Hello,

We are a consumer toy brand and want a small maze-solving robot for children from five up, made for us under contract. It drives on a table or smooth floor, finds its way over our printed sheets and follows black lines 8 mm wide. We expect to sell 100,000 a year.

It needs character. We want a face with two lit eyes that change colour and expression and disappear when the toy is off. The child poses the arms by hand, and they must stay where they are put, even with a pen of 5 g and 8 mm diameter in each hand. The child records three messages of 3 s each, which play back at a clap.

With its arms down it should be no taller than 150 mm. It should be no wider than 125 mm however the hands are turned, and weigh no more than 200 g with cells. It runs on two AAA cells, 3 V, at 1.5 W in normal play. It should drive at 70 mm/s or faster, and stand on a slope of 8 degrees with both arms stretched forward.

Children are rough. Somebody will lean on its back with 50 N, jab a button with 20 N and twist a wheel with about 0.1 N m. It must meet EN 71, ASTM F963 and IEC 62115, so the cells must be out of reach without a tool.

The factory is a general toy maker. It has moulding presses for hard and soft plastics, blow moulding, vacuum forming, zinc casting, presswork, wire and turned parts, electronics assembly, sewing, spraying, pad printing and hand assembly lines. Motors, speakers and fasteners come from the usual local suppliers.

Please send us a proposal.

The designer's answer:

**What it has to stand up to**

The running loads are small. Pulling 178 g up 8 degrees takes 0.178 × 9.81 × sin 8° = 0.24 N, or 2.3 mN m at each of two 38 mm wheels. The child sets the strength: 50 N from above, 20 N on a button, and a wheel twist about forty times the driving torque. At 100,000 a year every plastic shape can have its own mould, so I let shapes carry several jobs.

**Standing and turning**

I choose two driven wheels on one axle, 54 mm apart, and a plain roller 36 mm behind. Steering is by wheel speed, and the roller skids sideways in a turn. With the centre of mass about 11 mm behind the axle, the roller carries 1.75 × 11/36 = 0.53 N. At a friction of 0.2, skidding costs 0.53 × 0.2 × 36 = 4 mN m. The tyres can give about 1.2 × 0.7 × 27 = 23 mN m. A second pair of rubber tyres at the rear would cost 13 mN m, more than half of that, so four wheels lose. A swivelling castor would turn more freely, but it swings round at each reversal and pushes the tail off the line.

Nothing supports the toy ahead of the axle, so weight belongs at the back. The cells stand upright 24 mm behind the axle, and a steel plate of 32 × 12 × 4 mm, about 12 g, lies in the tail. The controller ramps speed at 0.5 m/s², so a stop takes 0.08²/(2 × 0.5) = 6.4 mm.

**From motor to wheel**

A 38 mm tyre at 40 rpm gives 80 mm/s. A small 3 V motor works well at 6000 rpm, so I need 150:1. Four stages of 8:28 teeth give 3.5⁴ = 150. Three stages would need wheels of about 42 teeth. Their radius is 3.5 mm larger, which would drop the case's underside from 9.9 to 6.4 mm above the floor, into the sensor board, whose top is at 9.4 mm.

The motor gives 0.2 mN m at that speed. At 65% efficiency that is 19 mN m at the wheel, while a tyre slips at about 8. Both trains stand side by side in one upright ABS case and share three 1.5 mm steel pins. The gears are acetal, module 0.5.

A stalled motor could put 97 mN m on the train, and a child's twist is similar. Each output gear therefore drives its shaft through an acetal clutch, whose four sprung arms click over twelve notches at about 40 mN m. That limits the tooth force to 40/7 = 5.7 N.

**Seeing the line**

Three infrared pairs sit 8.8 mm apart, 8 mm ahead of the axle. On an 8 mm line the middle pair sees black and the outer two see paper. Lamp and phototransistor are 4.4 mm apart and 6.5 mm above the floor. Light aimed midway between them has moved 2.2 × 3.2/6.5 = 1.1 mm sideways where it leaves the shroud, inside the 1.65 mm half width of its cell.

**A face that vanishes**

Each eye has 24 dots of 2 mm in a black mask behind a smoked polycarbonate visor. One lamp per dot would mean 48 positions. I light the dots in blocks of four, so twelve cells in a white light box are enough, with a milky film over them to even out the light.

The face needs an unbroken front. Left and right shells would put a seam down its middle and split the pan that holds the visor, so the body parts front to back: a rear shell, and a face frame with an apron below. Five screws enter from behind. All three body parts are white ABS, drawn along the driving direction; rear shell and apron have 1.6 mm walls. The floor plate is trapped between them. The 27 mm speaker plays through holes in the back, above the cells.

**Arms that stay put**

Shoulder, elbow and wrist each turn against a squeezed rubber ring. Detents would hold more firmly but only at fixed angles. A pen 76 mm from the shoulder needs 0.049 × 76 = 3.7 mN m, and the arm itself about 2. I expect 20 mN m from the ring. The shoulder peg lies in a slot of the rear shell, which a tongue of the face frame closes. No wire enters an arm.

The hands are open rings. A bare bore of 8.4 mm would leave the pen 0.4 mm of play, and a tilted pen could slide out endways. The bore is therefore 10 mm, with a glued strip of soft foam 1.5 mm thick. The pen leaves the foam 1 mm and squeezes it by a third. I expect about 10 kPa over 100 mm², or 1 N, which at a friction of 0.5 holds 0.5 N. The pen weighs 0.049 N.

**Cells, boards and leads**

The two cells sit side by side behind a door with a tab and an M2 screw. The screw runs in a brass insert and a washer keeps it in the door. Raised lips at the plus contacts keep a reversed cell from touching.

The main board stands behind the eyes, the switch board behind the chin and the sensor board under the axle. Leads are 28 AWG with small plugs. The sensor ribbon has a seven-way plug with one way empty, so it can't enter the six-way socket of the switch ribbon. In a motor's two-way socket the speaker would take 3²/8 = 1.1 W against its 0.25 W and overheat, so it has a four-way plug with the outer two ways empty, which can't go in there.

Bought in are the cells, motors, speaker, microphone, switches, infrared and other electronic parts, leads, connectors, rubber rings, screws, and the door's insert and washer.

**Putting it together**

The drive is built as a unit, screwed to the floor plate with roller and sensors, and given its wheels. It slides into the rear shell from the front, followed by the main board, light box and five plugs. The arms are laid in their slots, the front closes over them and five screws go in. The last ribbon is plugged through a window behind the visor, then film, mask and visor close it. That ribbon ties the two halves together, and the visor's square hooks can't be released from the front, so the toy isn't made to be repaired inside. The cells are changed through their door.

**Check against the request**

- Volume, 100,000 a year: met; the shaped pieces are moulded, stamped, die cut, headed or coiled, and the boards routed.
- Height: met, about 132 mm with arms down, against 150.
- Width: met, about 110 mm with the claws at their widest angle, against 125.
- Mass: met. I budgeted 155 g; the pieces add up to about 178 g. The limit of 200 g leaves 22 g for chips and eye lamps, which aren't drawn.
- Two AAA cells, 3 V: met.
- Power: met in normal play. Motors 0.6 W, electronics 0.26 W and speaker 0.25 W make 1.1 W before converter losses, for which the 1.5 W allowed leaves 0.4 W. Jammed motors alone can draw 0.7 A, or 2.1 W.
- Speed: met by calculation on fresh cells, 80 mm/s. It falls as they run down; how far is to be tested. At the same motor load 70 mm/s needs 2.7 V, at next to none 2.1 V. If it drops below 70 too soon, the gearing must change.
- 8 mm line: to be tested on the printed sheets.
- Eyes that change and disappear: to be tested with the visor's tint. The multicoloured lamps aren't in the model yet.
- Slope of 8 degrees: to be tested. Arms forward take about 2 mm off the 11 mm, and the remaining 9 mm is enough only if the centre of mass is under 64 mm high. That height has to be worked out; if it is more, the tail weight must grow.
- Arms holding a pose: to be tested, as ring friction is an estimate.
- 8 mm pen: to be tested. By the sum above the foam holds ten times the pen's weight, but its pressure is an estimate. How tightly it grips matters both ways, because pushing a pen in loads the claw's split peg sideways. The foam's wear needs a test too.
- 50 N on the back: to be tested. Pressed over the axle and shared by both wheels, it puts about 18 MPa in each ABS bearing tube; all on one wheel makes 36 MPa, close to what ABS bears, and 310 MPa in the shaft's 2 mm neck, about the yield of C10C. Both must be thickened before release. Pressed 25 mm behind the axle, 50 × 25/36 = 35 N falls on the roller; whether its 1.6 mm tail bears that has to be worked out.
- 20 N on the button: to be tested. A lug backs the board, but the force passes through the small switch. If that can't bear it, the button needs a stop of its own.
- Wheel twist of 0.1 N m: the clutch should slip first; its 40 mN m is to be tested.
- Recording and clap: to be tested. Nine seconds at 16 kHz and 8 bits is 1.2 Mbit, for which no memory is chosen so far.
- Safety standards: the door needs a tool and its screw is captive. The full tests are still to come.

Some weak spots stay open. The wheel shafts run in greased ABS, which will wear; a life test must show whether they need acetal bushes. A 6 N sideways pull on a claw loads its split peg and needs a test. The tail weight isn't grounded, so static needs a test too. The long pin holes, some mould shut-offs and sharp inside corners need the toolmaker's review.

design.py (build123d, millimetres) builds the pieces and their assembly, and ends with product, the parts list, where each made piece names the folder of its shop programs. Its other words: bodies: what moves as one, the first standing still; joins: how the copies of a body hold; joints: a tree, each at 0 in the pose drawn; holds_by: the pair that keeps a setting, or hand, or load; stops: copies that meet at the end of a range; couples: gears, screws, belts and cables; rolls: how it runs on the floor; cables: drawn only; order: each copy with the way it comes from, and how far; show: about six seconds of the product at work; along: threaded on before the wire is fixed; yearly: how many are made in a year; spec: the ratings, loads, sizes and flows of such a product; drives: what moves each axis; tools: tool points with their payload. Part 1 of 3:

FILE: design.py
"""Maze-solving toy robot: two driven wheels, a tail roller, two hand-posed arms and two dot eyes behind a smoked visor.
X points forward, Y to the robot's left, Z up; the origin is on the floor under the middle of the axle."""

from functools import cache
from itertools import accumulate
from math import acos, cos, dist, pi, radians, sin, sqrt, tan

from build123d import *


WALL, THIN = 1.6, 1.2
SEAM = 0.1
DRAFT = 0.6
GATE_WELL = 0.5  # room for a gate's vestige, beside a face that runs or fits
SIDES = (1, -1)  # left, right
SCREW_D, PILOT_D, PILOT_L, CLEAR_D, BOSS_D = 2, 1.6, 7, 2.2, 4.2  # 2 mm tapping screws throughout

# Wheels
TYRE_R, TYRE_W, TRACK = 19, 8, 54
AXLE_Z = TYRE_R
TREAD_RIBS, TREAD_DEPTH = 90, 0.7
HUB_R, HUB_RIM_Y, HUB_CROWN_Y = 15.8, 4.2, 7
HUB_BOSS_D, HUB_RECESS_D, HUB_BOSS_Y = 6, 3.6, 7.6
SPOKES, SPOKE_W, GROOVE_R, GROOVE_W, GROOVE_Y = 5, 1.1, (4, 14.7), (2, 1), 4
BEAD_H, BEAD_W, BEAD_KEY, TYRE_STRETCH = 0.6, 1.6, 3, 0.7
WHEEL_TURN = 10
ROLLER_X, ROLLER_D, ROLLER_W, TAIL_W, TAIL_X = -36, 7, 3.6, 14.6, -41.5
ROLLER_PIN_L, ROLLER_BOSS_D = 14, 3
ROLLER_SLOT = (ROLLER_D + 1.2, ROLLER_W + 0.5)  # its length, and its width between the thrust bosses

# Face: a barrel about an axis along Y, crowned across
FACE_X, FACE_Z, FACE_R, FACE_CROWN = -85.8, 42.5, 105, 200
FRAME_DEPTH = 2.2
FRAME_EDGE = [(1.3, 0), (0.7, 0.15), (0.2, 0.55), (-0.15, 1.3)]  # its rounding: behind the face, in from the outline
HEAD = [(0, 35.4), (9, 36), (17, 37.8), (23.6, 41.2), (28.3, 47), (30.4, 55), (31, 67), (30.5, 82), (29.4, 97), (27.8, 110.5), (26.1, 120.5), (24.3, 124.8), (20.3, 128.2), (12.5, 130.8), (0, 131.8)]
HEAD_TAPER, HEAD_MID = 0.0004, 85
# Back of the head: behind the seam, in from the sides, down from the top, up from the chin
HEAD_BACK = [(-1, -0.15, -0.8, 0), (0, 0, 0, 0), (3.5, 0.8, 2.8, 0.3), (7, 2.6, 6.4, 1), (10.2, 5.5, 11, 2.5), (12.8, 9, 15.6, 4.5), (14.8, 13.5, 21, 7), (16, 18.5, 26.5, 10)]
CREST_Z = 129.4  # above it the frame wraps over the top of the head
CHIN_Z, CHIN_RISE, THROAT_Y, NECK_BLEND = 43.9, 1.2, 19.6, 3
VISOR = [(0, 48.9), (9.5, 49.5), (16.5, 51.3), (21.7, 55.2), (24.8, 62.5), (26.1, 75), (25.8, 90), (24.9, 103), (23.8, 115.5), (23, 122), (21.8, 125.3), (18.4, 127.3), (10, 128.6), (0, 129)]
VISOR_T, MASK_T = 1.2, 0.8
PAN_WINDOWS = [(0, 61, 38, 14), (0, 73, 26, 31), (0, 83.5, 38, 10), (0, 114.6, 36, 5), *[(s * 12, 121.6, 14, 5) for s in SIDES]]  # behind the mask: Y, Z, width, height
PAN_DEPTH = VISOR_T + MASK_T + 0.1
VISOR_APEX = (-90, 0, 72)  # its edge runs toward this point, which gives it draft all round
TAB_W, TAB_T, TAB_Z = 7.5, 1.2, (50, 127.2)
HOOK_Y, HOOK_Z, HOOK_W = 26.1, 84, 6
HOOK_X, HOOK_BARB, HOOK_PLAY = 1.2, 0.7, 0.2
EYE_COLUMNS, EYE_ROWS, DOT_D, DOT_PITCH, EYE_Y, EYE_Z = 4, 6, 2, (3.3, 2.85), 9.7, 100.6
CELL_PITCH = (2 * DOT_PITCH[0], 2 * DOT_PITCH[1])  # one light cell to four dots
EYES_W, EYES_H = 2 * (EYE_Y + CELL_PITCH[0]) + THIN, 3 * CELL_PITCH[1] + THIN
PANEL_W, PANEL_H, PANEL_SEAM = 35, 19.8, (0.5, 0.2)  # the seam round the eyes: its outline, width and depth
DIFFUSER_T = 0.3
KEY_Y, KEY_Z, BUTTON_D, BUTTON_X = 14.2, 44.1, 5.8, 20.2
MIC_RING_D, MIC_SLOT, MIC_HOLE_D = 8.4, 0.9, 2.6
MIC_SEAT_X, BUTTON_SEAT_X, BUTTON_FLANGE, BUTTON_TRAVEL = 16.7, 17.35, 0.95, 0.25
BUTTON_RIM_D = BUTTON_D + 2
BUTTON_FLAT = BUTTON_RIM_D / 2 - GATE_WELL  # the flat for its gate
SPARE = 0.3  # left at each end of a switch's travel, so that only the switch stops it
SLOT_Z, SLOT_L, SLOT_H, SLIDE_TRAVEL, SLIDER_PROUD = 29, 18.8, 4.4, 2, 0.8

# Torso
TORSO_W, BELLY_Z, HUMP_Z = 21, 3, 115.7
TORSO = [(0, 3), (8, 3), (15, 3), (18, 3.1), (20.1, 3.9), (20.9, 6), (21, 9), (21, 14), (21, 21), (21, 30), (21, 42), (21, 56), (21, 70), (21, 84), (21, 95), (20, 103), (16.3, 109.8), (9.5, 114.3), (0, HUMP_Z)]
BACK = [(-48.9, -4), (-48.5, 3), (-47.4, 9), (-44.2, 15), (-39.2, 22), (-35.6, 28), (-33.2, 35), (-31.5, 46), (-31, 57), (-31.3, 68), (-32.4, 80), (-33.9, 90), (-35.9, 101), (-37.8, 110), (-40.2, 121)]
# Its rounded rear edge: ahead of the back, in from the sides, down from the hump, up from the belly
TORSO_EDGE = [(12, 0, 0, 0), (9, 0.05, 1, 0.1), (6.3, 0.2, 2.8, 0.3), (3.7, 0.55, 4.9, 0.7), (1.7, 1.15, 6.8, 1.4), (0.3, 1.9, 8.4, 2.4), (-0.8, 3, 10, 3.7)]
TAIL_Z, TAIL_FLARE, TAIL_ROUND = 34, 0.9, 2.2
WEIGHT_X, WEIGHT_W, WEIGHT_Z, WEIGHT_T, WEIGHT_R = (-41.6, -29.6), 32, 8.15, 4, 3  # keeps it from tipping onto its face
SPEAKER_Z = 90
# Grille: rays over an arch, and on them holes at a radius, of a diameter; the second set lies between the first
GRILLE_RAYS, GRILLE_STEP = 9, 30
GRILLE = ([(8.4, 1.5), (11.2, 1.8), (14.2, 2), (17, 1.1)], [(7.3, 1.3), (9.8, 1.7), (12.6, 1.9), (15.6, 2)])
SPEAKER_D, SPEAKER_T, SPEAKER_X, CLAMP_SCREW = 27, 5, -28.4, (16.6, 91.2)
PAD_W, PAD_T, CLAMP_X = 7, 1.5, SPEAKER_X + SPEAKER_T + 1  # the clamp squeezes its foam pad by a third
WELL_D, WELL_FLOOR = 4.2, 1.4
TOP_SCREW, UPPER_SCREW, LOWER_SCREW = (-29.8, 0, 121.3), (-6, 16.4, 73.8), (-11.8, 16.6, 24)
SHELL_SCREWS = [TOP_SCREW, *[(x, s * y, z) for x, y, z in (UPPER_SCREW, LOWER_SCREW) for s in SIDES]]

# Cell bay and door; the bay takes two cells IEC R03 (AAA), 10.5 x 44.5
CELL_D, CELL_L, CELL_X, CELL_Y = 10.3, 44.3, -23.7, 5.8
BAY_Z, BAY_W, BAY_H, BAY_X, BAY_WALL = 39.6, 22.6, 50.6, -18.3, 1
SADDLE_D, SADDLE_Z = 10.6, (BAY_Z - 11, BAY_Z + 13)  # the cells lie in two saddles, under the door's ribs
CONTACT_T, CONTACT_W, CONTACT_L, CONTACT_PLAY, DIMPLE_D, DIMPLE_H = 0.3, 9.4, 9.6, 0.2, 1.2, 0.9
LIP_H = CONTACT_T + DIMPLE_H + 0.3  # the lips over a contact let the shortest IEC pip, 0.8, reach its dimple, and hold off a reversed cell
CONTACT_Z = (BAY_Z - BAY_H / 2 + 0.15, BAY_Z + BAY_H / 2 - 0.15)  # their backs
LUG_W, LUG_LEG, LUG_R, LUG_HOLE_D = 2.6, 3, 0.3, 1  # passes through the bay's floor and is folded over behind it
LUG_BEND_X = BAY_X + BAY_WALL + SEAM - LUG_R - CELL_X
LUG_TIP_X = LUG_BEND_X + (LUG_R + CONTACT_T / 2) * pi / 2 + LUG_LEG  # in the flat
LUG_HOLE_X, LUG_HOLE_Z = LUG_TIP_X - LUG_W / 2, CONTACT_T + LUG_R + LUG_LEG - LUG_W / 2  # in the flat, and folded
LUGS = [(CELL_Y, CONTACT_Z[1], -1), (-CELL_Y, CONTACT_Z[1], -1), (0, CONTACT_Z[0], 1)]  # Y, Z, and the way each is folded
SPRING_D, SPRING_WIRE, SPRING_COILS, SPRING_FREE = 4, 0.4, 5, 8.2  # it bears within the IEC minus flat of 4.3
SPRING_L = CONTACT_Z[1] - CONTACT_Z[0] - 2 * CONTACT_T - DIMPLE_H - CELL_L
DOOR_W, DOOR_Z, DOOR_T, DOOR_EAR_R = 26.4, (11.8, 69.8), 1.5, 5.8
DOOR_PAD, DOOR_PAD_Z, DOOR_TAB_W = 1.3, (13.8, 67), 7
DOOR_SCREW_Z, DOOR_SCREW_X, DOOR_SEAT_X = 72, -30, -28.2
INSERT_D, INSERT_L, KEEPER_D, KEEPER_T = 3, 3, 4.5, 0.4  # brass insert M2, measured under its knurl, and the washer that keeps the screw in the door
DOOR_TAB_L = 1.5
DOOR_SWING = 0.25  # room over its top edge, which rises as it opens

# Mudguards, apron and floor plate
BARREL_R, BARREL_Y, GUARD_R = 23.7, 25.5, 14
LIP_R, LIP_IN, GUARD_W, GUARD_LEAN = 19.8, 32, 34.5, 3.5
GUARD_END_Z, SKIRT_Z, SKIRT_END_Z = 11.6, 17.8, 10.9
BELLY_W, BELLY_X, BELLY_R = 21.8, 17, 11
SKID_X, SKID_Y, SKID_Z = (4, 9.5), (14.2, 21.3), 2.9  # a pad at each end of the sensors' black strip
SENSOR_X = 8
SENSOR_PITCH, SENSOR_CELL, SHROUD_WALL, SHROUD_SUNK = 4.4, (5, 3.4), 1, 0.3
SENSOR_Y = [2 * k * SENSOR_PITCH for k in (-1, 0, 1)]
LAMP_Y, PHOTO_Y = [[y + s * (-1) ** k * SENSOR_PITCH / 2 for k, y in enumerate(SENSOR_Y)] for s in SIDES]
OPTO_SIZE = (3.4, 3, 1.9)  # package PLCC-2

# Arms, as the left one hangs straight down
SHOULDER_X, SHOULDER_Z = -18, 85.3
STUB_R, STUB_Y = 9, 32.2
FRAME_SIDE = [(SHOULDER_Z - 11, 30.75), (SHOULDER_Z + 11, 29.5)]  # height and half width of the frame beside the stubs
SCALLOP_H, SCALLOP_DEPTH = 11.6, 0.8
SEAT_Y, SEAT_D, PEG_D, FLANGE_D, FLANGE_T = 28.6, 6.6, 6.3, 11, 1.8
KEY_FLATS, KEY_L = 3.8, 0.7  # the peg's end turns its flange, so that the screw stays tight
RING_BORE, RING_CORD, RING_GROOVE, RING_SQUEEZE = 5, 1, 1.5, 0.2  # a rubber ring brakes each joint
PEG_END_Y = SEAT_Y - 0.15
DOME = [(9.3, 32.4), (9.2, 36.3), (8.6, 39), (7.2, 41.6), (5.8, 43), (5, 43.4)]
DOME_TOP = 43.5
UPPER_L, FORE_L = 37, 38.8
UPPER = [(3.5, 8.4, 43.1), (6.5, 7.85, 42.3), (10, 7.8, 42.3), (17, 7.7, 43.6), (24, 6.9, 44.7), (31, 5.4, 45.2)]  # down from the shoulder, half width, outer face; its root flares into the dome
UPPER_IN, UPPER_SPLAY = 35.4, 6.5
UPPER_RIBS, UPPER_RIB_T = [(12.5, 7.2, 34.9), (20.5, 6.8, 35.4), (30.2, 5, 37.8)], 1.1  # down from the shoulder, half width, crest
KNUCKLE_D, KNUCKLE_Y = 9.8, (38.2, 44.6)
NECK_Y, NECK_W, NECK_GAP = 39.3, 6.8, 4.2
DISC_D, DISC_Y = 9.8, (44.7, 49.8)
RIVET_D, RIVET_L, RIVET_HEAD, RIVET_Y = 2.3, 9.3, (3.9, 0.8), 39.4
RIVET_SHOULDER, RIVET_GROOVES, RIVET_GROOVE = (3, 2.5), (5, 7.2), (2, 0.5)  # its shoulder sets the end play, and the plastic creeps into its grooves
RIVET_WELL_D = 4.1
SPIGOT_BORE, SPIGOT_Y, KNUCKLE_WEB = RIVET_SHOULDER[0] + 2 * (RING_CORD - RING_SQUEEZE), RIVET_Y + RIVET_SHOULDER[1], (RIVET_Y + SEAM, RIVET_Y + SEAM + 1)
STOP_R, STOP_ARC, STOP_H = (2, 3.9), 140, 2.6
ELBOW_RANGE = (-4, 104)
FORE = [(5.6, 4.1, 4.1), (11, 5, 4.6), (17, 5.2, 4.7), (23.5, 4.8, 4.4), (29.8, 3.8, 3.6)]  # down from the elbow, half width, half thickness
FORE_Y, FORE_POCKETS = 45.4, [(7, 11, 6), (12.4, 20.6, 7.2)]  # in its inner side: from and to, down from the elbow, and width
WRIST_D, WRIST_END_D, WRIST_DOWN, WRIST_SLEEVE_D = 4, 3.8, 17.5, 6.2  # peg and socket taper alike
WRIST_SEAT_D, WRIST_JOURNAL = WRIST_D + 2 * (RING_CORD - RING_SQUEEZE), 1.1  # a journal ahead of the ring keeps side loads off the prongs
WRIST_BARB, BARB_L, PRONG_L, PRONG_GAP = 0.45, 2.4, 7.8, 1.6
CLAW_R, CLAW_BORE, CLAW_W, CLAW_GAP, CLAW_CANT, CLAW_COLLAR_D = 7.4, 5, 12.4, 6.4, 16, 5
LINING_W, LINING_DIP = 8, 20  # foam strip in the claw's bore, as thick as the speaker's pad: its width, and the degrees it reaches below the middle
POSE = {1: (13, 46, 47), -1: (25, 44.5, 32)}  # shoulder forward of hanging, elbow bend, wrist twist

# Drive: four spur stages of 8:28 to each wheel, 150:1
MODULE, PINION_Z, WHEEL_Z, SHIFT, BACKLASH = 0.5, 8, 28, 0.4, 0.1
CENTRES = MODULE * (PINION_Z + WHEEL_Z) / 2
PINION_TIP, WHEEL_TIP, TIP_CLEAR, ROOT_R = 2.63, 7.3, 0.15, 0.2
GEAR_W, PINION_W, OUTPUT_W, GEAR_GAP, END_PLAY = 2, 3.3, 3, 0.3, 0.15
OUTPUT_Y = 2.4
GEAR_Y = [OUTPUT_Y + k * (GEAR_W + GEAR_GAP) for k in range(3)]  # the inner end of each compound gear, from the axle up
GEAR_Z = [AXLE_Z + k * CENTRES for k in (1, 2, 3)]
MOTOR_LEAN = 40
MOTOR_X, MOTOR_Z = CENTRES * sin(radians(MOTOR_LEAN)), GEAR_Z[2] + CENTRES * cos(radians(MOTOR_LEAN))
MOTOR_D, MOTOR_FLATS, MOTOR_L, MOTOR_SHAFT, MOTOR_Y = 12, 10, 15, 1, 8.4  # size N20
PIN_D, PIN_L = 1.5, 27.6
# Slip clutch: four sprung arms click over the notches in the output gear at 40 mN m
CLUTCH_W, CLUTCH_HUB_R, CLUTCH_ARM_R, CLUTCH_SPOKE, CLUTCH_GAP = 1.8, 2.3, (3.7, 4.5), 1.6, 1
CLUTCH_Y = OUTPUT_Y + OUTPUT_W - CLUTCH_W
CUP_R, NOTCHES, NOTCH_DEPTH, NOTCH_FLAT, NOTCH_RAMP, CLUTCH_PRELOAD = 4.65, 12, 0.23, 0.3, 28, 0.02
# Wheel shaft: the head that runs in the case, the output gear's seat, the journal, and the end that bottoms in the hub
SHAFT_HEAD_D, SHAFT_SEAT_D, SHAFT_D, SHAFT_END_D = 4.2, 3.2, 2.5, 2
SHAFT_Y, SHAFT_STEP_Y, SHAFT_END_Y = THIN / 2 + END_PLAY, BELLY_W + 0.1, 29.3
PRESS, PLAY = 0.05, 0.15
KNURL_PRESS = 0.02  # on the plain wire; its knurl, which is rolled about 0.15 larger and gives the grip, is drawn smooth
MOTOR_PINION_W, PINION_HUB, MOTOR_KNURL = 1.9, (3, 0.8), 0.04
CASE_X, CASE_Y, BEARING_D, BEARING_L = 8.9, 12.6, 5.1, 2.8
CASE_SCREWS = [(9, AXLE_Z - 3.3), (-9, AXLE_Z - 3.3), (0, MOTOR_Z + 7.3)]
FOOT_W, FOOT_Y, FOOT_SCREW = 17, 20.2, (-5.8, 18)  # the cover's foot, which is screwed to the floor plate
TOP_EAR_X, TOP_EAR_SCREW = -12, (0, 64.3)  # the case's ear, which is screwed to the rear shell
EAR_T, EAR_H, BOX_EAR_T = 1.3, 6.4, 1

# Boards
BOARD_T = 1
MAIN_X, MAIN_SCREWS = -14.5, [(s * 14, 87.3) for s in SIDES]
SOCKETS = {"left motor": (2, -8.2, 71.8), "speaker": (4, 0, 71.8), "right motor": (2, 8.2, 71.8), "cells": (3, 14.5, 81.1), "switch": (6, 6, 80), "sensor": (7, -6.5, 80)}  # ways, Y, Z; JST SH. The speaker's outer two ways are empty and keep its plug out of a motor's socket
SOCKET_T, SOCKET_H = 2.9, 4.3
# The cores of each ribbon, from pin 1, which lies furthest left at the main board. The sensor plug's empty seventh way keeps it out of the switch ribbon's socket
RIBBON_CORES = {"switch": ["FUSED", "VBAT", "MODE", "KEY", "MIC", "GND"], "sensor": ["+3V3", "GND", "IR", "FLOOR1", "FLOOR2", "FLOOR3"]}
SWITCH_X, SWITCH_SCREWS = 11.2, [(s * y, z) for y, z in ((9, 22.3), (6, 42.4)) for s in SIDES]
SWITCH_SIZE, LEVER_W, LEVER_L = (13, 5.4, 3.5), 2, 3.6
SWITCH_PINS, MIC_PINS = [(x, y) for y in (1.25, -1.25) for x in (-4, -2, 2, 4)], [(-1.2, -1), (-1.2, 1)]
LEG_D, LEG_HOLE_D, LEG_L = 0.6, 0.8, BOARD_T + 1.5
TACT_W, TACT_T, TACT_H, PLUNGER_D = 4.5, 3, 7, 2.3
MIC_D, MIC_T, BOOT_D, BOOT_STRETCH, BOOT_SQUEEZE = 6, 2.7, 8.6, 0.4, 0.5
RIBBON_PADS, RIBBON_PITCH, LEAD_D = (16.6, 31.9), 1.27, 0.8  # 28 AWG; JST SH contacts take insulation of 0.4 to 0.8
SENSOR_Z, SENSOR_SCREWS, SENSOR_PADS = 8.4, [(1.4, s * 16.8) for s in SIDES], (-6, -6)


def across_x(x):
    """The plane at x, whose sketch coordinates are Y and Z."""
    return Plane.YZ.offset(x)


def across_y(y):
    """The plane at y, whose sketch coordinates are X and Z."""
    return Plane.XZ.offset(-y)


def across_z(z):
    return Plane.XY.offset(z)


def peg(across, root, tip, at, d, draft=DRAFT):
    """A round boss or core pin, d across at its tip, with draft toward its root."""
    a, b = across(root).from_local_coords(at), across(tip).from_local_coords(at)
    plane, length = Plane(a, z_dir=b - a), abs(tip - root)
    if not draft:
        return Solid.make_cylinder(d / 2, length, plane)
    return Solid.make_cone(d / 2 + length * tan(radians(draft)), d / 2, length, plane)


def pilot(across, mouth, floor, at):
    """The cored hole for a tapping screw."""
    return peg(across, mouth, floor, at, PILOT_D + 0.08 - 2 * abs(floor - mouth) * tan(radians(DRAFT)))


def rib(across, root, tip, at, w, h, r=0, draft=DRAFT):
    """A rib or pocket, w by h at its tip with corners of r, with draft toward its root."""
    grow, rims = abs(tip - root) * tan(radians(draft)), []
    for level, g in ((root, grow), (tip, 0)):
        rim = Wire.make_rect(w + 2 * g, h + 2 * g)
        rim = Face(rim).fillet_2d(r + g, rim.vertices()).outer_wire() if r else rim
        rims.append(across(level) * (Pos(*at) * rim))
    if not draft:
        return Solid.extrude(Face(rims[0]), across(tip).origin - across(root).origin)
    return Solid.make_loft(rims, ruled=True)


def block(x0, x1, y0, y1, z0, z1):
    return Solid.make_box(abs(x1 - x0), abs(y1 - y0), abs(z1 - z0), Plane((min(x0, x1), min(y0, y1), min(z0, z1))))


def prism(across, start, end, corners):
    return Solid.extrude(Face(Wire.make_polygon([across(start).from_local_coords(c) for c in corners])), across(end).origin - across(start).origin)


def both(shape):
    return [shape, shape.mirror(Plane.XZ)]


def symmetric(half):
    return half + [(-u, v) for u, v in half[::-1]]


def all_round(half):
    return half + [(-y, z) for y, z in half[-2:0:-1]]


def loop(points, outline):
    """A closed curve in a left and a right half, through points that belong to those of an outline."""
    half = [Vector(p) for p in points[:len(points) // 2 + 1]]
    run = [0, *accumulate(dist(a, b) for a, b in zip(outline, outline[1:len(half)]))]
    ways = [(0, half[1].Y / run[1], 0), (0, -half[-2].Y / (run[-1] - run[-2]), 0)]
    return Wire(both(Edge.make_spline(half, ways, parameters=run, scale=False)))


def sunk(rings, wall):
    """Rings of points, moved into the body by a wall's thickness."""
    out = []
    for i, ring in enumerate(rings):
        before, after, row = rings[max(i - 1, 0)], rings[min(i + 1, len(rings) - 1)], []
        for j, p in enumerate(ring):
            along = (ring[(j + 1) % len(ring)] - p).normalized() + (p - ring[j - 1]).normalized()
            row.append(p - (after[j] - before[j]).cross(along).normalized() * wall)
        out.append(row)
    return out


def evenly(rings, count=12):
    """Rings at even steps on the curves through the given ones: a loft through uneven sections bulges."""
    rails = [Edge.make_spline(list(points)) for points in zip(*rings)]
    return [[rail @ (k / (count - 1)) for rail in rails] for k in range(count)]


def lofted(*bands):
    """A solid whose skin is lofted band by band, from a point in front to a point behind."""
    solid = Solid(Shell([f for band in bands for f in Shell.make_loft(band, ruled=len(band) == 2).faces()]))
    return solid.fix()


# The skin


def face_x(y, z, depth=0):
    crown = FACE_CROWN - depth
    return FACE_X + sqrt((FACE_R - depth - crown + sqrt(crown**2 - y**2)) ** 2 - (z - FACE_Z) ** 2)


@cache
def behind_face(depth=0, back=0):
    """All that lies behind the face, from a depth under it or a distance straight back."""
    edge, middle = face_x(70, FACE_Z, depth), face_x(0, FACE_Z, depth)
    a, b, c, d = [(x - back, y, FACE_Z) for x, y in ((edge, -70), (edge, 70), (FACE_X + 5, 70), (FACE_X + 5, -70))]
    section = Face(Wire([Edge.make_three_point_arc(a, (middle - back, 0, FACE_Z), b), Edge.make_line(b, c), Edge.make_line(c, d), Edge.make_line(d, a)]))
    axis = Axis((FACE_X - back, 0, FACE_Z), (0, -1, 0))
    return Solid.revolve(section.rotate(axis, -70), 160, axis)


def head_scale(x):
    return 1 - HEAD_TAPER * x


def head_outline(sides=0, top=0, chin=0):
    wide, low, high = max(y for y, _ in HEAD), HEAD[0][1], HEAD[-1][1]
    return [(y * (1 - sides / wide), low + chin + (z - low) * (1 - (top + chin) / (high - low))) for y, z in all_round(HEAD)]


@cache
def head_bar(inset=0, way=1):
    """The head's outline drawn through along X, with draft toward the front or the back."""
    ends = [[(x, y * head_scale(way * x), HEAD_MID + (z - HEAD_MID) * head_scale(way * x)) for y, z in head_outline(inset, inset, inset)] for x in (-45, 30)]
    return Solid.make_loft([loop(e, all_round(HEAD)) for e in ends], ruled=True)


def head_ring(back, *insets):
    """Points of the head's outline, a distance behind the face."""
    ring = []
    for y, z in head_outline(*insets):
        k = head_scale(face_x(y, z) - FRAME_DEPTH)
        y, z = y * k, HEAD_MID + (z - HEAD_MID) * k
        ring.append(Vector(face_x(y, z) - back, y, z))
    return ring


@cache
def shield():
    """The head's outline drawn through along X, up to the face with its rounded edge."""
    rear = [(-45, y * head_scale(-45), HEAD_MID + (z - HEAD_MID) * head_scale(-45)) for y, z in head_outline()]
    wires = [loop(r, all_round(HEAD)) for r in [rear, *evenly([head_ring(back, inset, inset, inset) for back, inset in FRAME_EDGE], 6)]]
    return lofted([Vertex(70, 0, 110), wires[-1]], wires[1:], wires[:2], [wires[0], Vertex(-60, 0, HEAD_MID)]) & behind_face()


@cache
def head(wall=0):
    """The back of the head, which is deeper at the top than at the chin."""
    rings = [[p - Vector(back * (p.Z + 50) / (HEAD_MID + 50), 0, 0) for p in head_ring(FRAME_DEPTH, *insets)] for back, *insets in HEAD_BACK]
    wires = [loop(r, all_round(HEAD)) for r in sunk(evenly(rings), wall)]
    return lofted([Vertex(70, 0, 110), wires[0]], wires, [wires[-1], Vertex(-26, 0, 70)])


@cache
def back_curve(depth=0):
    """The profile of the back, or the curve a depth ahead of it."""
    curve = Edge.make_spline([(x, 0, z) for x, z in BACK])
    steps = [k / 30 for k in range(31)]
    return Edge.make_spline([curve @ t + Vector((curve % t).Z, 0, -(curve % t).X) * depth for t in steps])


@cache
def back_points(depth):
    return [back_curve(depth) @ (k / 240) for k in range(241)]


def back_x(z, depth=0):
    a, b = next((a, b) for a, b in zip(back_points(depth), back_points(depth)[1:]) if b.Z >= z)
    return a.X + (b.X - a.X) * (z - a.Z) / (b.Z - a.Z)


@cache
def behind_back(depth=0):
    curve = back_curve(depth)
    a, b = curve @ 0, curve @ 1
    rim = Wire([curve, *Wire.make_polygon([b, (-90, 0, b.Z), (-90, 0, a.Z), a], close=False).edges()])
    return Solid.extrude(Pos(0, -30, 0) * Face(rim), (0, 60, 0))


@cache
def torso(wall=0):
    """The trunk with its hump and its flared tail."""
    outline, rings = all_round(TORSO), []
    for ahead, sides, top, belly in TORSO_EDGE:
        ring = []
        for y, z in outline:
            hump, tail = max(z - 70, 0) / (HUMP_Z - 70), min(max(TAIL_Z - z, 0) / (TAIL_Z - 6), 1)
            flare = 1 + TAIL_FLARE * tail**2 * (3 - 2 * tail)
            z += (belly + 0.5) * tail - top * hump
            ring.append(Vector(back_x(z) + ahead * flare, y * (1 - (0.4 + sides * (1 + TAIL_ROUND * tail**3)) / TORSO_W), z))
        rings.append(ring)
    front = [Vector(25, y * 1.02, z + (z - 30) / 45) for y, z in outline]
    wires = [loop(r, outline) for r in sunk([[p + Vector(1, 0, 0) for p in front], front], wall)[1:] + sunk(evenly(rings), wall)]
    return lofted([Vertex(40, 0, 60), wires[0]], wires[:2], wires[1:], [wires[-1], Vertex(-85, 0, 50)]) - behind_back(wall)


@cache
def barrel(wall=0):
    """The drum about the axle from which apron and mudguards are cut, or the room inside it."""
    r, end = BARREL_R - wall, GUARD_W - (GUARD_W - LIP_IN) * wall / WALL
    edge = (BARREL_R - GUARD_R + sqrt((GUARD_R - wall) ** 2 - (end - BARREL_Y) ** 2), end)
    lip = LIP_R + WALL - wall
    ends = [edge, (lip, end), (lip, 70), (0, 70)] if wall else [edge, (0, end)]
    with BuildPart() as drum:
        with BuildSketch():
            with BuildLine():
                Line((r, -BARREL_Y), (r, BARREL_Y))
                for s in SIDES:
                    TangentArc((r, s * BARREL_Y), (edge[0], s * end), tangent=(0, s))
                    Polyline(*[(u, s * y) for u, y in ends])
                Line(ends[-1], (0, -ends[-1][1]))
            make_face()
        revolve(axis=Axis.Y)
    return Pos(0, 0, AXLE_Z) * Rot(0, 90, 0) * drum.part


def guard_outline(skirt):
    """Apron or mudguards seen along X: sides that lean in, rounded lower corners, and the apron's arched skirt."""
    low = SKIRT_END_Z if skirt else GUARD_END_Z
    top = (GUARD_W - 0.1 - (50 - 15) * tan(radians(GUARD_LEAN)), 50)
    with BuildSketch(across_x(-40)) as outline:
        with BuildLine():
            for s in SIDES:
                Polyline((0, 50), (s * top[0], 50), (s * (GUARD_W - 0.1), 15))
                Spline((s * (GUARD_W - 0.1), 15), (s * (GUARD_W - 1.3), low + 1), (s * (GUARD_W - 5), low + 0.2), tangents=[(s * 0.06, -1), (-s, 0.3 if skirt else 0.1)])
            ThreePointArc((5 - GUARD_W, low + 0.2), (0, SKIRT_Z if skirt else low + 1.6), (GUARD_W - 5, low + 0.2))
        make_face()
    return Solid.extrude(outline.sketch.face(), (80, 0, 0))


def stub_profile(inset=0, y=70):
    """The shoulder stubs seen from the side: round at the back, opening toward the face."""
    r, reach = STUB_R - inset, 35
    with BuildSketch(across_y(-y)) as profile:
        with BuildLine():
            ThreePointArc((SHOULDER_X, SHOULDER_Z + r), (SHOULDER_X - r, SHOULDER_Z), (SHOULDER_X, SHOULDER_Z - r))
            Polyline(*[(SHOULDER_X + x, SHOULDER_Z + z) for x, z in ((0, r), (reach, r + 0.45), (reach, -r - 0.45), (0, -r))])
        make_face()
    return Solid.extrude(profile.sketch.face(), (0, 2 * y, 0))


def stub_plan(step=0.45):
    """The stubs' width: full at the shoulder, running in to a step under the frame's edge."""
    levels = []
    for z, y in FRAME_SIDE:
        x, y = face_x(y, z) - FRAME_DEPTH, y - step
        half = [(-35, STUB_Y - 0.2), (SHOULDER_X + 2, STUB_Y), (x + 6, y - 6 * (STUB_Y - y) / (x - SHOULDER_X - 2))]
        levels.append(Wire.make_polygon([(u, v, z) for u, v in half] + [(u, -v, z) for u, v in half[::-1]]))
    return Solid.make_loft(levels, ruled=True)


@cache
def visor_cone(grow=0):
    """The visor's outline, drawn out from its apex."""
    apex, outline = Vector(VISOR_APEX), all_round(VISOR)
    wide, mid, high = max(y for y, _ in VISOR), (VISOR[0][1] + VISOR[-1][1]) / 2, (VISOR[-1][1] - VISOR[0][1]) / 2
    rays = [Vector(face_x(y, z), y * (1 + grow / wide), mid + (z - mid) * (1 + grow / high)) - apex for y, z in outline]
    return Solid.make_loft([loop([apex + r * (reach / (r.X + 0.15 * r.Z)) for r in rays], outline) for reach in (50, 125)], ruled=True)


def arm_places(side):
    """Where the upper arm, the forearm and the claw of one side stand."""
    shoulder, elbow, wrist = POSE[side]
    upper = Pos(SHOULDER_X, 0, SHOULDER_Z) * Rot(0, -shoulder, 0)
    fore = upper * Pos(0, 0, -UPPER_L) * Rot(0, -elbow, 0)
    return upper, fore, fore * Pos(0, side * FORE_Y, -FORE_L) * Rot(0, 0, wrist)


def under_chin(x=0, lift=0):
    """All that lies ahead of the axle and under the seam beside the chin."""
    return prism(across_y, -70, 70, [(x, -30), (60, -30), (60, CHIN_Z + lift + 60 * tan(radians(CHIN_RISE))), (x, CHIN_Z + lift)])


def crest(lift=0):
    """All that lies above the seam across the top of the head."""
    lean = 30 * tan(radians(1))
    return prism(across_y, -40, 40, [(-60, CREST_Z + lift + lean), (0, CREST_Z + lift - lean), (0, 150), (-60, 150)])


def throat(grow=0):
    """The width of the opening between the head and the apron."""
    return rib(across_x, -10, 25, (0, 30), 2 * (THROAT_Y - 0.2 + grow), 60)


def door_outline(grow=0):
    """The door with its screw ear, drawn through along X."""
    panel = rib(across_x, -52, -26, (0, sum(DOOR_Z) / 2), DOOR_W + 2 * grow, DOOR_Z[1] - DOOR_Z[0] + 2 * grow, 2.4 + grow, draft=0)
    ear = rib(across_x, -52, -26, (0, DOOR_SCREW_Z - 3), 2 * (DOOR_EAR_R + grow), 2 * (DOOR_EAR_R + grow + 3), DOOR_EAR_R + grow - 0.3, draft=0)
    return panel + ear


def grille_holes():
    """Radius, Y, Z and diameter of each hole of the grille."""
    rays = [(k % 2, radians((k - GRILLE_RAYS + 1) * GRILLE_STEP / 2)) for k in range(2 * GRILLE_RAYS - 1)]
    return [(r, r * sin(a), SPEAKER_Z + r * cos(a), d) for kind, a in rays for r, d in GRILLE[kind]]


def eye_dots():
    return [(s * EYE_Y + (i - (EYE_COLUMNS - 1) / 2) * DOT_PITCH[0], EYE_Z + (j - (EYE_ROWS - 1) / 2) * DOT_PITCH[1]) for s in SIDES for i in range(EYE_COLUMNS) for j in range(EYE_ROWS)]


def eye_cells():
    return [(s * EYE_Y + i * CELL_PITCH[0] / 2, EYE_Z + j * CELL_PITCH[1]) for j in (1, 0, -1) for s in SIDES for i in (s, -s)]


def eye_plane(ahead=0):
    """The front of the light box, on which the diffuser lies."""
    low, high = [Vector(face_x(EYES_W / 2, z, PAN_DEPTH + 0.5), 0, z) for z in (EYE_Z - EYES_H / 2, EYE_Z + EYES_H / 2)]
    return Plane((low + high) / 2, x_dir=(0, 1, 0), z_dir=Vector(0, 1, 0).cross(high - low)).offset(ahead)


def tab_end(z):
    """Where the visor's top or bottom tab ends, just behind the pan."""
    return face_x(0, z, PAN_DEPTH + THIN) - 0.3


def tab_slots(room=0):
    """The openings through which the visor's four tabs pass."""
    ends = [block(face_x(0, z) - 12, face_x(0, z) + 5, -TAB_W / 2 - 0.15, TAB_W / 2 + 0.15, z - TAB_T / 2 - 0.1 - room * (z < EYE_Z), z + TAB_T / 2 + 0.1 + room * (z > EYE_Z)) for z in TAB_Z]
    return ends + both(block(HOOK_X - 1, 15, HOOK_Y - TAB_T - 0.8, HOOK_Y + SEAM, HOOK_Z - HOOK_W / 2 - 0.2, HOOK_Z + HOOK_W / 2 + 0.2))


def sector(across, root, tip, radii, start, end):
    """A piece of a ring between two angles."""
    at = lambda r, a: across(root).from_local_coords((r * cos(radians(a)), r * sin(radians(a))))
    arcs = [Edge.make_three_point_arc(*[at(r, a) for a in (start, (start + end) / 2, end)]) for r in radii]
    rim = Wire([*arcs, *[Edge.make_line(at(radii[0], a), at(radii[1], a)) for a in (start, end)]])
    return Solid.extrude(Face(rim), across(tip).origin - across(root).origin)


def turned(profile, axis=Axis.Y):
    """A body of revolution from corners given as radius and distance along the axis."""
    corners = [(r, h, 0) if axis == Axis.Y else (r, 0, h) for r, h in profile]
    return Solid.revolve(Face(Wire.make_polygon(corners)), 360, axis)


# Shells


def tail_slot(grow=0):
    """The slot in the belly that takes the floor plate's tail."""
    return rib(across_x, -10, TAIL_X - 0.3 - grow, (0, BELLY_Z), TAIL_W + 0.3 + 2 * grow, 10 + 2 * grow)

def make_rear_shell():
    shoulder, speaker, door_screw = (SHOULDER_X, SHOULDER_Z), (0, SPEAKER_Z), (0, DOOR_SCREW_Z)
    with BuildPart() as fittings:  # all that stands on the inside of the back
        add(rib(across_x, -52, BAY_X + BAY_WALL, (0, BAY_Z), BAY_W + 2 * BAY_WALL, BAY_H + 2 * BAY_WALL, 1.5))
        add((door_outline(1.5) + block(-52, -26, -TORSO_W, TORSO_W, DOOR_Z[0] - 1.5, LOWER_SCREW[2])) & behind_back(DOOR_T + 1.4))
        add([peg(across_x, -36, DOOR_SEAT_X + WELL_FLOOR, door_screw, 8.8), peg(across_x, -30, DOOR_SEAT_X + WELL_FLOOR + INSERT_L, door_screw, 2 * INSERT_D)])
        add(peg(across_x, -40, SPEAKER_X + 2, speaker, SPEAKER_D + 2.6) - peg(across_x, SPEAKER_X + 3, -41, speaker, SPEAKER_D - 2.4))
        add(peg(across_x, SPEAKER_X + 3, SPEAKER_X, speaker, SPEAKER_D + 0.2, 0), mode=Mode.SUBTRACT)
        add(both(peg(across_x, -40, CLAMP_X, CLAMP_SCREW, BOSS_D)))
        add(both(rib(across_x, -40, SPEAKER_X + 1.5, (CLAMP_SCREW[0] + 1, CLAMP_SCREW[1]), 7, 2.6)))
        # Boss for the gear case's top ear, and on it the rest for the main board's lower edge
        add([peg(across_x, -31, TOP_EAR_X, TOP_EAR_SCREW, BOSS_D - 0.2), rib(across_x, -31, MAIN_X, (0, TOP_EAR_SCREW[1] + 3.1), THIN, 3.6)])
        for x, y, z in SHELL_SCREWS[1:]:
            add(rib(across_x, -45, x + WELL_FLOOR, (y, z), WELL_D + 2.2, WELL_D + 2.2, WELL_D / 2 + 0.6))
        add(both(rib(across_x, -45, BAY_X + 1, (BAY_W / 2 + 2, LOWER_SCREW[2]), 3, 3.6)))
        # Cradle of the weight: rails on the roller's cheeks, ribs over it, guides beside it and stops behind it
        for at, w, h in [((5, WEIGHT_Z - 1.15), 1.6, 1.8), ((8, WEIGHT_Z + WEIGHT_T + 0.85), 1, 1.2), ((WEIGHT_W / 2 + 2.3, WEIGHT_Z + 1.3), 4, 1)]:
            add(both(rib(across_x, -50, ROLLER_X + 5, at, w, h)))
        add(both(rib(across_x, -50, WEIGHT_X[0] - 0.15, (11, WEIGHT_Z + 1.4), 1, 2.4)))
        add(both(rib(across_x, BAY_X, -CASE_X - 0.4, (11.2, 41), 1, 6)))  # steady the gear case
        add(torso(WALL / 2), mode=Mode.INTERSECT)
    with BuildPart() as shell:
        add([torso(), head()])
        add(behind_face(0, FRAME_DEPTH), mode=Mode.INTERSECT)
        add(under_chin(-SEAM / 2), mode=Mode.SUBTRACT)
        fillet([e for e in shell.edges() if all(body.shell().distance_to(e @ 0.5) < 0.01 for body in (torso(), head()))], NECK_BLEND)
        add([stub_profile() & stub_plan() & behind_face(0, FRAME_DEPTH + 1), (barrel() & guard_outline(False)) - under_chin(-SEAM / 2)])
        add([barrel(WALL), crest(-SEAM / 2)], mode=Mode.SUBTRACT)
        add(torso(WALL), mode=Mode.SUBTRACT)
        add(head(WALL), mode=Mode.SUBTRACT)
        # Shoulder channels, open to the side from the arm's axis forward
        channel = stub_profile(WALL)
        add(channel - both(prism(across_z, 70, 100, [(-40, SEAT_Y - 0.24), (SHOULDER_X, SEAT_Y), (SHOULDER_X, 80), (-40, 80)])), mode=Mode.SUBTRACT)
        add(peg(across_y, -40, 40, shoulder, SEAT_D, 0), mode=Mode.SUBTRACT)
        add(tail_slot(), mode=Mode.SUBTRACT)
        add(fittings.part)
        add(peg(across_x, -36, TOP_SCREW[0] + WELL_FLOOR, TOP_SCREW[1:], WELL_D + 2.2) & head(WALL / 2))
        # Door recess and cell bay
        add(door_outline(0.15) & behind_back(DOOR_T), mode=Mode.SUBTRACT)
        add(rib(across_x, -53, BAY_X, (0, BAY_Z), BAY_W, BAY_H, 0.4) - bay_ribs(), mode=Mode.SUBTRACT)
        add([block(BAY_X - 0.2, BAY_X + 2, y - LUG_W / 2 - 0.2, y + LUG_W / 2 + 0.2, z + way, z) for y, z, way in LUGS], mode=Mode.SUBTRACT)
        add(door_tab_room(), mode=Mode.SUBTRACT)
        add([peg(across_x, -36, DOOR_SEAT_X, door_screw, 6.5), peg(across_x, -36, -20, door_screw, CLEAR_D, 0)], mode=Mode.SUBTRACT)
        add(peg(across_x, DOOR_SEAT_X + WELL_FLOOR, -20, door_screw, INSERT_D - KNURL_PRESS, 0), mode=Mode.SUBTRACT)
        # Screw wells and grille
        add([peg(across_x, -46, x, (y, z), WELL_D, 0.5) for x, y, z in SHELL_SCREWS], mode=Mode.SUBTRACT)
        add([peg(across_x, x - 1, x + 2, (y, z), CLEAR_D, 0) for x, y, z in SHELL_SCREWS], mode=Mode.SUBTRACT)
        add([*both(pilot(across_x, CLAMP_X, SPEAKER_X - 1, CLAMP_SCREW)), pilot(across_x, TOP_EAR_X, BAY_X + 0.9, TOP_EAR_SCREW)], mode=Mode.SUBTRACT)
        add([peg(across_x, -42, back_x(z) + (2.5 if r < SPEAKER_D / 2 - 2 else 0.7), (y, z), d, 0) for r, y, z, d in grille_holes()], mode=Mode.SUBTRACT)
    return shell.part


def bay_ribs():
    """The rib between the cells, their saddles, and at each end of the bay a ledge with slots for the contacts."""
    mouth = BAY_X - CONTACT_L - 0.8
    with BuildPart() as ribs:
        add(rib(across_x, BAY_X + 1, CELL_X + 2, (0, BAY_Z), 0.95, BAY_H - 14))
        beds = both(peg(across_z, *CONTACT_Z, (CELL_X, CELL_Y), SADDLE_D, 0))
        add([rib(across_x, BAY_X + 1, CELL_X + 0.8, (0, z), 2 * BAY_W, 1) - beds for z in SADDLE_Z])
        for z, way in zip(CONTACT_Z, (1, -1)):
            add(rib(across_x, BAY_X + 1, mouth, (0, z + way * (LIP_H - 1) / 2), 2 * BAY_W, LIP_H + 1))
            for y, width in [(0, CONTACT_W + 2 * CELL_Y)] if way > 0 else [(s * CELL_Y, CONTACT_W) for s in SIDES]:
                edge, slit, ends = (width + CONTACT_PLAY) / 2, CONTACT_T + CONTACT_PLAY, []
                for x in (BAY_X, mouth - 1):
                    lean = (BAY_X - x) * tan(radians(DRAFT))
                    slot = symmetric([(edge, -lean), (edge, slit + lean), (edge - 1 + lean, slit + lean), (edge - 1 + lean, 3)])
                    ends.append(Wire.make_polygon([(x, y + u, z + way * v) for u, v in slot]))
                add(Solid.make_loft(ends, ruled=True), mode=Mode.SUBTRACT)
    return ribs.part


def door_tab_room():
    """The window in the ledge through which the door's tab hooks behind the wall."""
    return block(-52, TAIL_X, -DOOR_TAB_W / 2 - 0.3, DOOR_TAB_W / 2 + 0.3, DOOR_Z[0] - 2.4, DOOR_Z[0] + 3) - behind_back(DOOR_T - 0.1)


def make_battery_door():
    pad_z, pad_h = sum(DOOR_PAD_Z) / 2, DOOR_PAD_Z[1] - DOOR_PAD_Z[0]
    with BuildPart() as pad:
        add(rib(across_x, -26, -52, (0, pad_z), DOOR_W - 3, pad_h, 2, draft=0) - behind_back(-DOOR_PAD))
        chamfer(max(pad.faces(), key=lambda f: f.area * (f.center().X < -30)).edges(), 0.9)
    with BuildPart() as door:
        add((door_outline() & door_outline().moved(Pos(0, 0, -DOOR_SWING))) - behind_back())
        add(pad.part)
        add(behind_back(DOOR_T - 0.03), mode=Mode.INTERSECT)
        add(rib(across_x, -25, -52, (0, pad_z), DOOR_W - 6.4, pad_h - 4, 1, draft=0) - behind_back(DOOR_T - DOOR_PAD), mode=Mode.SUBTRACT)
        # Ribs that keep the cells in, the screw's boss and the hooked tab
        add([rib(across_x, -40, CELL_X - CELL_D / 2 - 0.3, (0, z), DOOR_W - 5.6, 1) - behind_back(-0.4) for z in SADDLE_Z])
        add(peg(across_x, back_x(DOOR_SCREW_Z) + 0.8, DOOR_SEAT_X - KEEPER_T, (0, DOOR_SCREW_Z), 5.7))
        add([peg(across_x, -36, DOOR_SCREW_X, (0, DOOR_SCREW_Z), 4.2, 0), peg(across_x, -36, -26, (0, DOOR_SCREW_Z), CLEAR_D, 0)], mode=Mode.SUBTRACT)
        tab = lambda z0, z1, depth: (block(-52, -38, -DOOR_TAB_W / 2, DOOR_TAB_W / 2, z0, z1) & behind_back(WALL + 1.2)) - behind_back(depth)
        add([tab(DOOR_Z[0], DOOR_Z[0] + 1.1, 0.8), tab(DOOR_Z[0] - DOOR_TAB_L, DOOR_Z[0] + 0.5, WALL + 0.15)])
    return door.part


def tongue_room():
    """The two tongues of the frame, which close the shoulder channels."""
    side = [(x, SEAT_Y - step - (x - SHOULDER_X) * tan(radians(DRAFT))) for x, step in ((-30, 0), (SHOULDER_X + FLANGE_D / 2 + 1, 0), (-2, 1), (30, 1))]
    inside = prism(across_z, 70, 100, side + [(x, -y) for x, y in side[::-1]])
    return (stub_profile(WALL + SEAM) & stub_plan(0.2)) - inside - block(-40, SHOULDER_X + SEAM / 2, -50, 50, 0, 140)


def scallop():
    """The shallow hollow at the root of the left tongue."""
    (low, wide), (high, narrow), levels = *FRAME_SIDE, []
    for z in (SHOULDER_Z - SCALLOP_H / 2, SHOULDER_Z + SCALLOP_H / 2):
        y = wide + (narrow - wide) * (z - low) / (high - low)
        x = face_x(y, z) - FRAME_DEPTH
        levels.append(Wire.make_polygon([(x + 0.3, y + 0.3, z), (x - 2.4, y - SCALLOP_DEPTH, z), (x - 9, y + 2, z), (x, y + 2, z)]))
    return Solid.make_loft(levels, ruled=True)


def tongue_root():
    """What stays of the frame's back beside the left tongue, so that a slide draws off it."""
    reach = face_x(FRAME_SIDE[0][1], FACE_Z) - FACE_X - 0.2
    return (stub_profile(WALL + SEAM) & block(-10, 20, SEAT_Y, 35, 70, 100)) - peg(across_y, 40, SEAT_Y - 1, (FACE_X - FRAME_DEPTH + SEAM, FACE_Z), 2 * reach, 3)


def make_face_frame():
    floor, mic, button = PAN_DEPTH + THIN, (-KEY_Y, KEY_Z), (KEY_Y, KEY_Z)
    chin = under_chin(SEAM / 2, -SEAM) - (head_bar(WALL) & throat())
    posts = [(x + WELL_FLOOR, (y, z)) for x, y, z in SHELL_SCREWS[1:3]]
    wide, waist = max(VISOR)
    gate_notch = rib(across_x, face_x(wide, waist) + 1, face_x(wide, waist, floor), (wide - 1, waist), 2 + SEAM, 3)  # in the pan's wall, for the mask's gate
    with BuildPart() as fittings:
        add(visor_cone(THIN + SEAM))
        add(head_bar(WALL + 0.7, -1) & block(-50, 40, -40, 40, 56, 108))  # lips inside the rear shell
        add(behind_face(floor), mode=Mode.SUBTRACT)
        add([rib(across_x, -30, 25, (y, z), w, h, 2, draft=0) for y, z, w, h in PAN_WINDOWS], mode=Mode.SUBTRACT)
        add(tongue_room() - both(scallop()))
        add(both(rib(across_x, 15, HOOK_X + HOOK_PLAY, (HOOK_Y + 1.55, HOOK_Z), 2.6, HOOK_W - 1)))
        add([peg(across_x, 25, x, at, BOSS_D) for x, at in [(TOP_SCREW[0] + WELL_FLOOR, TOP_SCREW[1:]), *posts]])
        add([peg(across_x, 25, SWITCH_X + BOARD_T, at, BOSS_D) for at in SWITCH_SCREWS[2:]])
        add(peg(across_x, 25, MIC_SEAT_X - 2.1, mic, BOOT_D + 2, 0))
        add(behind_face(0, 1.4), mode=Mode.INTERSECT)
    with BuildPart() as frame:
        add(shield())
        add(behind_face(0, FRAME_DEPTH - SEAM) - chin - both(tongue_root()), mode=Mode.SUBTRACT)
        add([fittings.part, head(0.2) & crest(SEAM / 2) & behind_face(0, FRAME_DEPTH - 2 * SEAM)])
        add(peg(across_y, -40, 40, (0, AXLE_Z), 2 * BARREL_R + 0.1, 0), mode=Mode.SUBTRACT)
        add(visor_cone(SEAM) + gate_notch - behind_face(PAN_DEPTH), mode=Mode.SUBTRACT)
        add([*tab_slots(), rib(across_x, -20, 10, (0, EYE_Z), EYES_W + 0.3, EYES_H + 0.3, 0.5, draft=0)], mode=Mode.SUBTRACT)
        add(peg(across_y, -40, 40, (SHOULDER_X, SHOULDER_Z), SEAT_D, 0), mode=Mode.SUBTRACT)
        short = [(TOP_SCREW[0] + WELL_FLOOR, TOP_SCREW[1:], floor), *[(SWITCH_X + BOARD_T, at, 1.3) for at in SWITCH_SCREWS[2:]]]
        add([pilot(across_x, x, face_x(*at, depth) - 0.3, at) for x, at, depth in short] + [pilot(across_x, x, x + PILOT_L, at) for x, at in posts], mode=Mode.SUBTRACT)
        add([peg(across_x, face_x(*at), x + PILOT_L + THIN, at, 2) for x, at in posts], mode=Mode.SUBTRACT)  # cored from under the mask
        # Button hole, and the microphone's boss in its two slots
        add([peg(across_x, 10, 25, button, BUTTON_D + 0.4, 0), peg(across_x, 14, BUTTON_SEAT_X, button, BUTTON_D + 2.6, 0)], mode=Mode.SUBTRACT)
        add(peg(across_x, MIC_SEAT_X + 0.6, face_x(*mic) + 0.6, mic, MIC_RING_D - 2 * MIC_SLOT - 0.8, 8))
        add([peg(across_x, 10, MIC_SEAT_X, mic, BOOT_D, 0), peg(across_x, 10, 25, mic, MIC_HOLE_D, 0)], mode=Mode.SUBTRACT)
        add([Pos(0, *mic) * sector(across_x, 15, 25, (MIC_RING_D / 2 - MIC_SLOT, MIC_RING_D / 2), a + 10, a + 170) for a in (0, 180)], mode=Mode.SUBTRACT)
    return frame.part


def make_visor():
    with BuildPart() as visor:
        add(visor_cone() - behind_face(VISOR_T))
        add([rib(across_x, face_x(0, z) + 1, tab_end(z), (0, z), TAB_W - 0.1, TAB_T - 0.1) for z in TAB_Z])
        hook = [(15, HOOK_Y - 0.16), (HOOK_X, HOOK_Y), (HOOK_X, HOOK_Y + HOOK_BARB), (HOOK_X - 1.8, HOOK_Y - 0.1), (HOOK_X - 1.8, HOOK_Y - TAB_T), (15, HOOK_Y - TAB_T - 0.18)]
        add(both(prism(across_z, HOOK_Z - HOOK_W, HOOK_Z + HOOK_W, hook) & rib(across_x, 16, HOOK_X - 2, (HOOK_Y, HOOK_Z), 8, HOOK_W - 0.1)))
        add(behind_face(), mode=Mode.INTERSECT)
    return visor.part


def make_dot_mask():
    with BuildPart() as rim:  # holds the diffuser down
        add(rib(across_x, -20, 12, (0, EYE_Z), EYES_W - 0.4, EYES_H - 0.4, 0.5, draft=0))
        add([rib(across_x, -21, 13, (s * EYE_Y, EYE_Z), 2 * CELL_PITCH[0] - 1.1, 3 * CELL_PITCH[1] - 1, draft=0) for s in SIDES], mode=Mode.SUBTRACT)
        split(bisect_by=eye_plane(DIFFUSER_T + 0.02), keep=Keep.TOP)
    with BuildPart() as mask:
        add(visor_cone(-0.1) - behind_face(PAN_DEPTH - 0.03))
        add(rim.part)
        add(behind_face(VISOR_T + 0.03), mode=Mode.INTERSECT)
        add(tab_slots(2), mode=Mode.SUBTRACT)
        outer, inner = [rib(across_x, -20, 12, (0, EYE_Z), PANEL_W + s * PANEL_SEAM[0], PANEL_H + s * PANEL_SEAM[0], 0.6 + s * PANEL_SEAM[0] / 2, draft=0) for s in SIDES]
        add(outer - inner - behind_face(VISOR_T + 0.03 + PANEL_SEAM[1]), mode=Mode.SUBTRACT)
        with BuildSketch(across_x(-20)):
            with Locations(*eye_dots()):
                Ellipse(DOT_D / 2, DOT_D / 2 * eye_plane().z_dir.X)
        extrude(amount=35, mode=Mode.SUBTRACT)
    return mask.part


def make_diffuser():
    with BuildPart() as film:
        with BuildSketch():
            RectangleRounded(EYES_W - 0.2, (EYES_H - 0.3) / eye_plane().z_dir.X, 1)
        extrude(amount=DIFFUSER_T)
    return film.part


def make_light_box():
    rear = MAIN_X + BOARD_T
    with BuildPart() as box:
        add(rib(across_x, rear, 5, (0, EYE_Z), EYES_W - 0.35, EYES_H - 0.35, 0.6, 0.55))
        split(bisect_by=eye_plane(), keep=Keep.BOTTOM)
        add([rib(across_x, rear, rear + BOX_EAR_T, (y, z + 1.2), 5, 7.6, 1.2, draft=0) for y, z in MAIN_SCREWS])
        add([peg(across_x, rear, rear + 2, at, CLEAR_D, 0) for at in MAIN_SCREWS], mode=Mode.SUBTRACT)
        add([rib(across_x, 6, rear, at, CELL_PITCH[0] - 1.3, CELL_PITCH[1] - 1.3, 0.4, 0.55) for at in eye_cells()], mode=Mode.SUBTRACT)
        add(rib(across_x, 6, rear, (0, EYE_Z), 2 * (EYE_Y - CELL_PITCH[0]) - 1.3, 3 * CELL_PITCH[1] - 1.3, 0.4, 0.55), mode=Mode.SUBTRACT)
    return box.part


def board_way(grow=0):
    """The notch under the chin through which the switch board rises."""
    return block(-1, SWITCH_X + BOARD_T + 0.4 + grow, -13.8 - grow, 13.8 + grow, 30, 50)


def make_apron():
    tip = LOWER_SCREW[0] + WELL_FLOOR + EAR_T
    with BuildPart() as posts:
        add(both(peg(across_x, 25, tip, LOWER_SCREW[1:], BOSS_D - 0.4, 0.52)))
        add(both(rib(across_x, 25, 6, (BELLY_W - THIN - 1.6, LOWER_SCREW[2]), 2.4, 1)))  # webs that centre it in the floor plate
        add([peg(across_x, 25, SWITCH_X + BOARD_T, at, BOSS_D) for at in SWITCH_SCREWS[:2]])
        add(peg(across_y, -30, 30, (0, AXLE_Z), 2 * BARREL_R - WALL, 0), mode=Mode.INTERSECT)
    with BuildPart() as apron:
        add(barrel() & guard_outline(True))
        add([block(-40, SEAM / 2, -50, 50, -10, 60), barrel(WALL)], mode=Mode.SUBTRACT)
        add(head_bar(WALL - 0.2) & throat(), mode=Mode.SUBTRACT)
        add(board_way(), mode=Mode.SUBTRACT)
        add(posts.part)
        add(both(pilot(across_x, tip, tip + PILOT_L + 2, LOWER_SCREW[1:])) + [pilot(across_x, SWITCH_X + BOARD_T, SWITCH_X + BOARD_T + PILOT_L, at) for at in SWITCH_SCREWS[:2]], mode=Mode.SUBTRACT)
        with BuildSketch(across_x(SWITCH_X + 3)):
            with Locations((0, SLOT_Z)):
                SlotOverall(SLOT_L, SLOT_H)
        extrude(amount=12, mode=Mode.SUBTRACT)
    return apron.part


def drum(r):
    return peg(across_y, -30, 30, (0, AXLE_Z), 2 * r, 0)


def make_slider():
    length, inner = SLOT_L - 2 * (SLIDE_TRAVEL + SPARE), BARREL_R - WALL - 0.15
    with BuildPart() as slider:
        with BuildSketch(across_x(SWITCH_X)):
            with Locations((0, SLOT_Z)):
                SlotOverall(length, SLOT_H - 0.4)
        extrude(amount=15)
        add(drum(BARREL_R + SLIDER_PROUD), mode=Mode.INTERSECT)
        fillet(slider.faces().filter_by(GeomType.CYLINDER).sort_by(Axis.X)[-1].edges(), 0.6)
        add(block(SWITCH_X, 30, -0.5, 0.5, SLOT_Z - SLOT_H / 2 + 0.5, SLOT_Z + SLOT_H / 2 - 0.5) & drum(BARREL_R + SLIDER_PROUD + 0.4))
        add(rib(across_x, SWITCH_X, 30, (0, SLOT_Z), SLOT_L + 2 * SLIDE_TRAVEL + 0.6, SLOT_H + 2, 0.8, draft=0) & drum(inner))  # flange
        add(drum(inner - 1), mode=Mode.SUBTRACT)
        lever_tip = SWITCH_X + BOARD_T + SWITCH_SIZE[2] + LEVER_L
        add([rib(across_x, SWITCH_X, lever_tip + SPARE, (y, SLOT_Z), w, LEVER_W + PLAY, draft=0) for y, w in ((0, LEVER_W + PLAY), (4, 3.4), (-4, 3.4))], mode=Mode.SUBTRACT)
    return slider.part


def make_button():
    foot = BUTTON_SEAT_X - SPARE - BUTTON_FLANGE
    with BuildPart() as button:
        add(peg(across_x, foot, BUTTON_X, (0, 0), BUTTON_D - 0.1))
        fillet(button.edges().sort_by(Axis.X)[-1], 0.9)
        add(peg(across_x, foot, foot + BUTTON_FLANGE, (0, 0), BUTTON_RIM_D, 0))  # flange
        split(bisect_by=across_y(BUTTON_FLAT), keep=Keep.TOP)
        add(peg(across_x, foot, SWITCH_X + BOARD_T + TACT_H, (0, 0), PLUNGER_D + 2 * PLAY, 0), mode=Mode.SUBTRACT)
    return button.part


def make_microphone_boot():
    length, grip = MIC_SEAT_X + BOOT_SQUEEZE - SWITCH_X - BOARD_T, (MIC_D - BOOT_STRETCH) / 2
    with BuildPart() as boot:
        add(turned([(grip, 0), (BOOT_D / 2 - 0.1, 0), (BOOT_D / 2 - 0.05, length - 0.4), (BOOT_D / 2 - 0.4, length), (MIC_HOLE_D / 2, length), (MIC_HOLE_D / 2, MIC_T), (grip, MIC_T)], Axis.Z))
    return boot.part


def make_speaker_clamp():  # it also carries the main board
    screws = [(s * CLAMP_SCREW[0], CLAMP_SCREW[1] - SPEAKER_Z) for s in SIDES]
    posts = [(y, z - SPEAKER_Z) for y, z in MAIN_SCREWS]
    with BuildPart() as clamp:
        with BuildSketch():
            RectangleRounded(2 * CLAMP_SCREW[0], 5.4, 2)
            Circle(5)
            with Locations(*screws, *posts):
                Circle(2.6)
            with Locations(*screws):
                Circle(CLEAR_D / 2, mode=Mode.SUBTRACT)
        extrude(amount=WALL)
        add([peg(across_z, WALL, MAIN_X - CLAMP_X, at, BOSS_D) for at in posts])
        add([pilot(across_z, MAIN_X - CLAMP_X, WALL, at) for at in posts], mode=Mode.SUBTRACT)
    return clamp.part


def make_speaker_pad():
    with BuildPart() as pad:
        with BuildSketch():
            RectangleRounded(PAD_W, PAD_W, 1)
        extrude(amount=PAD_T)
    return pad.part
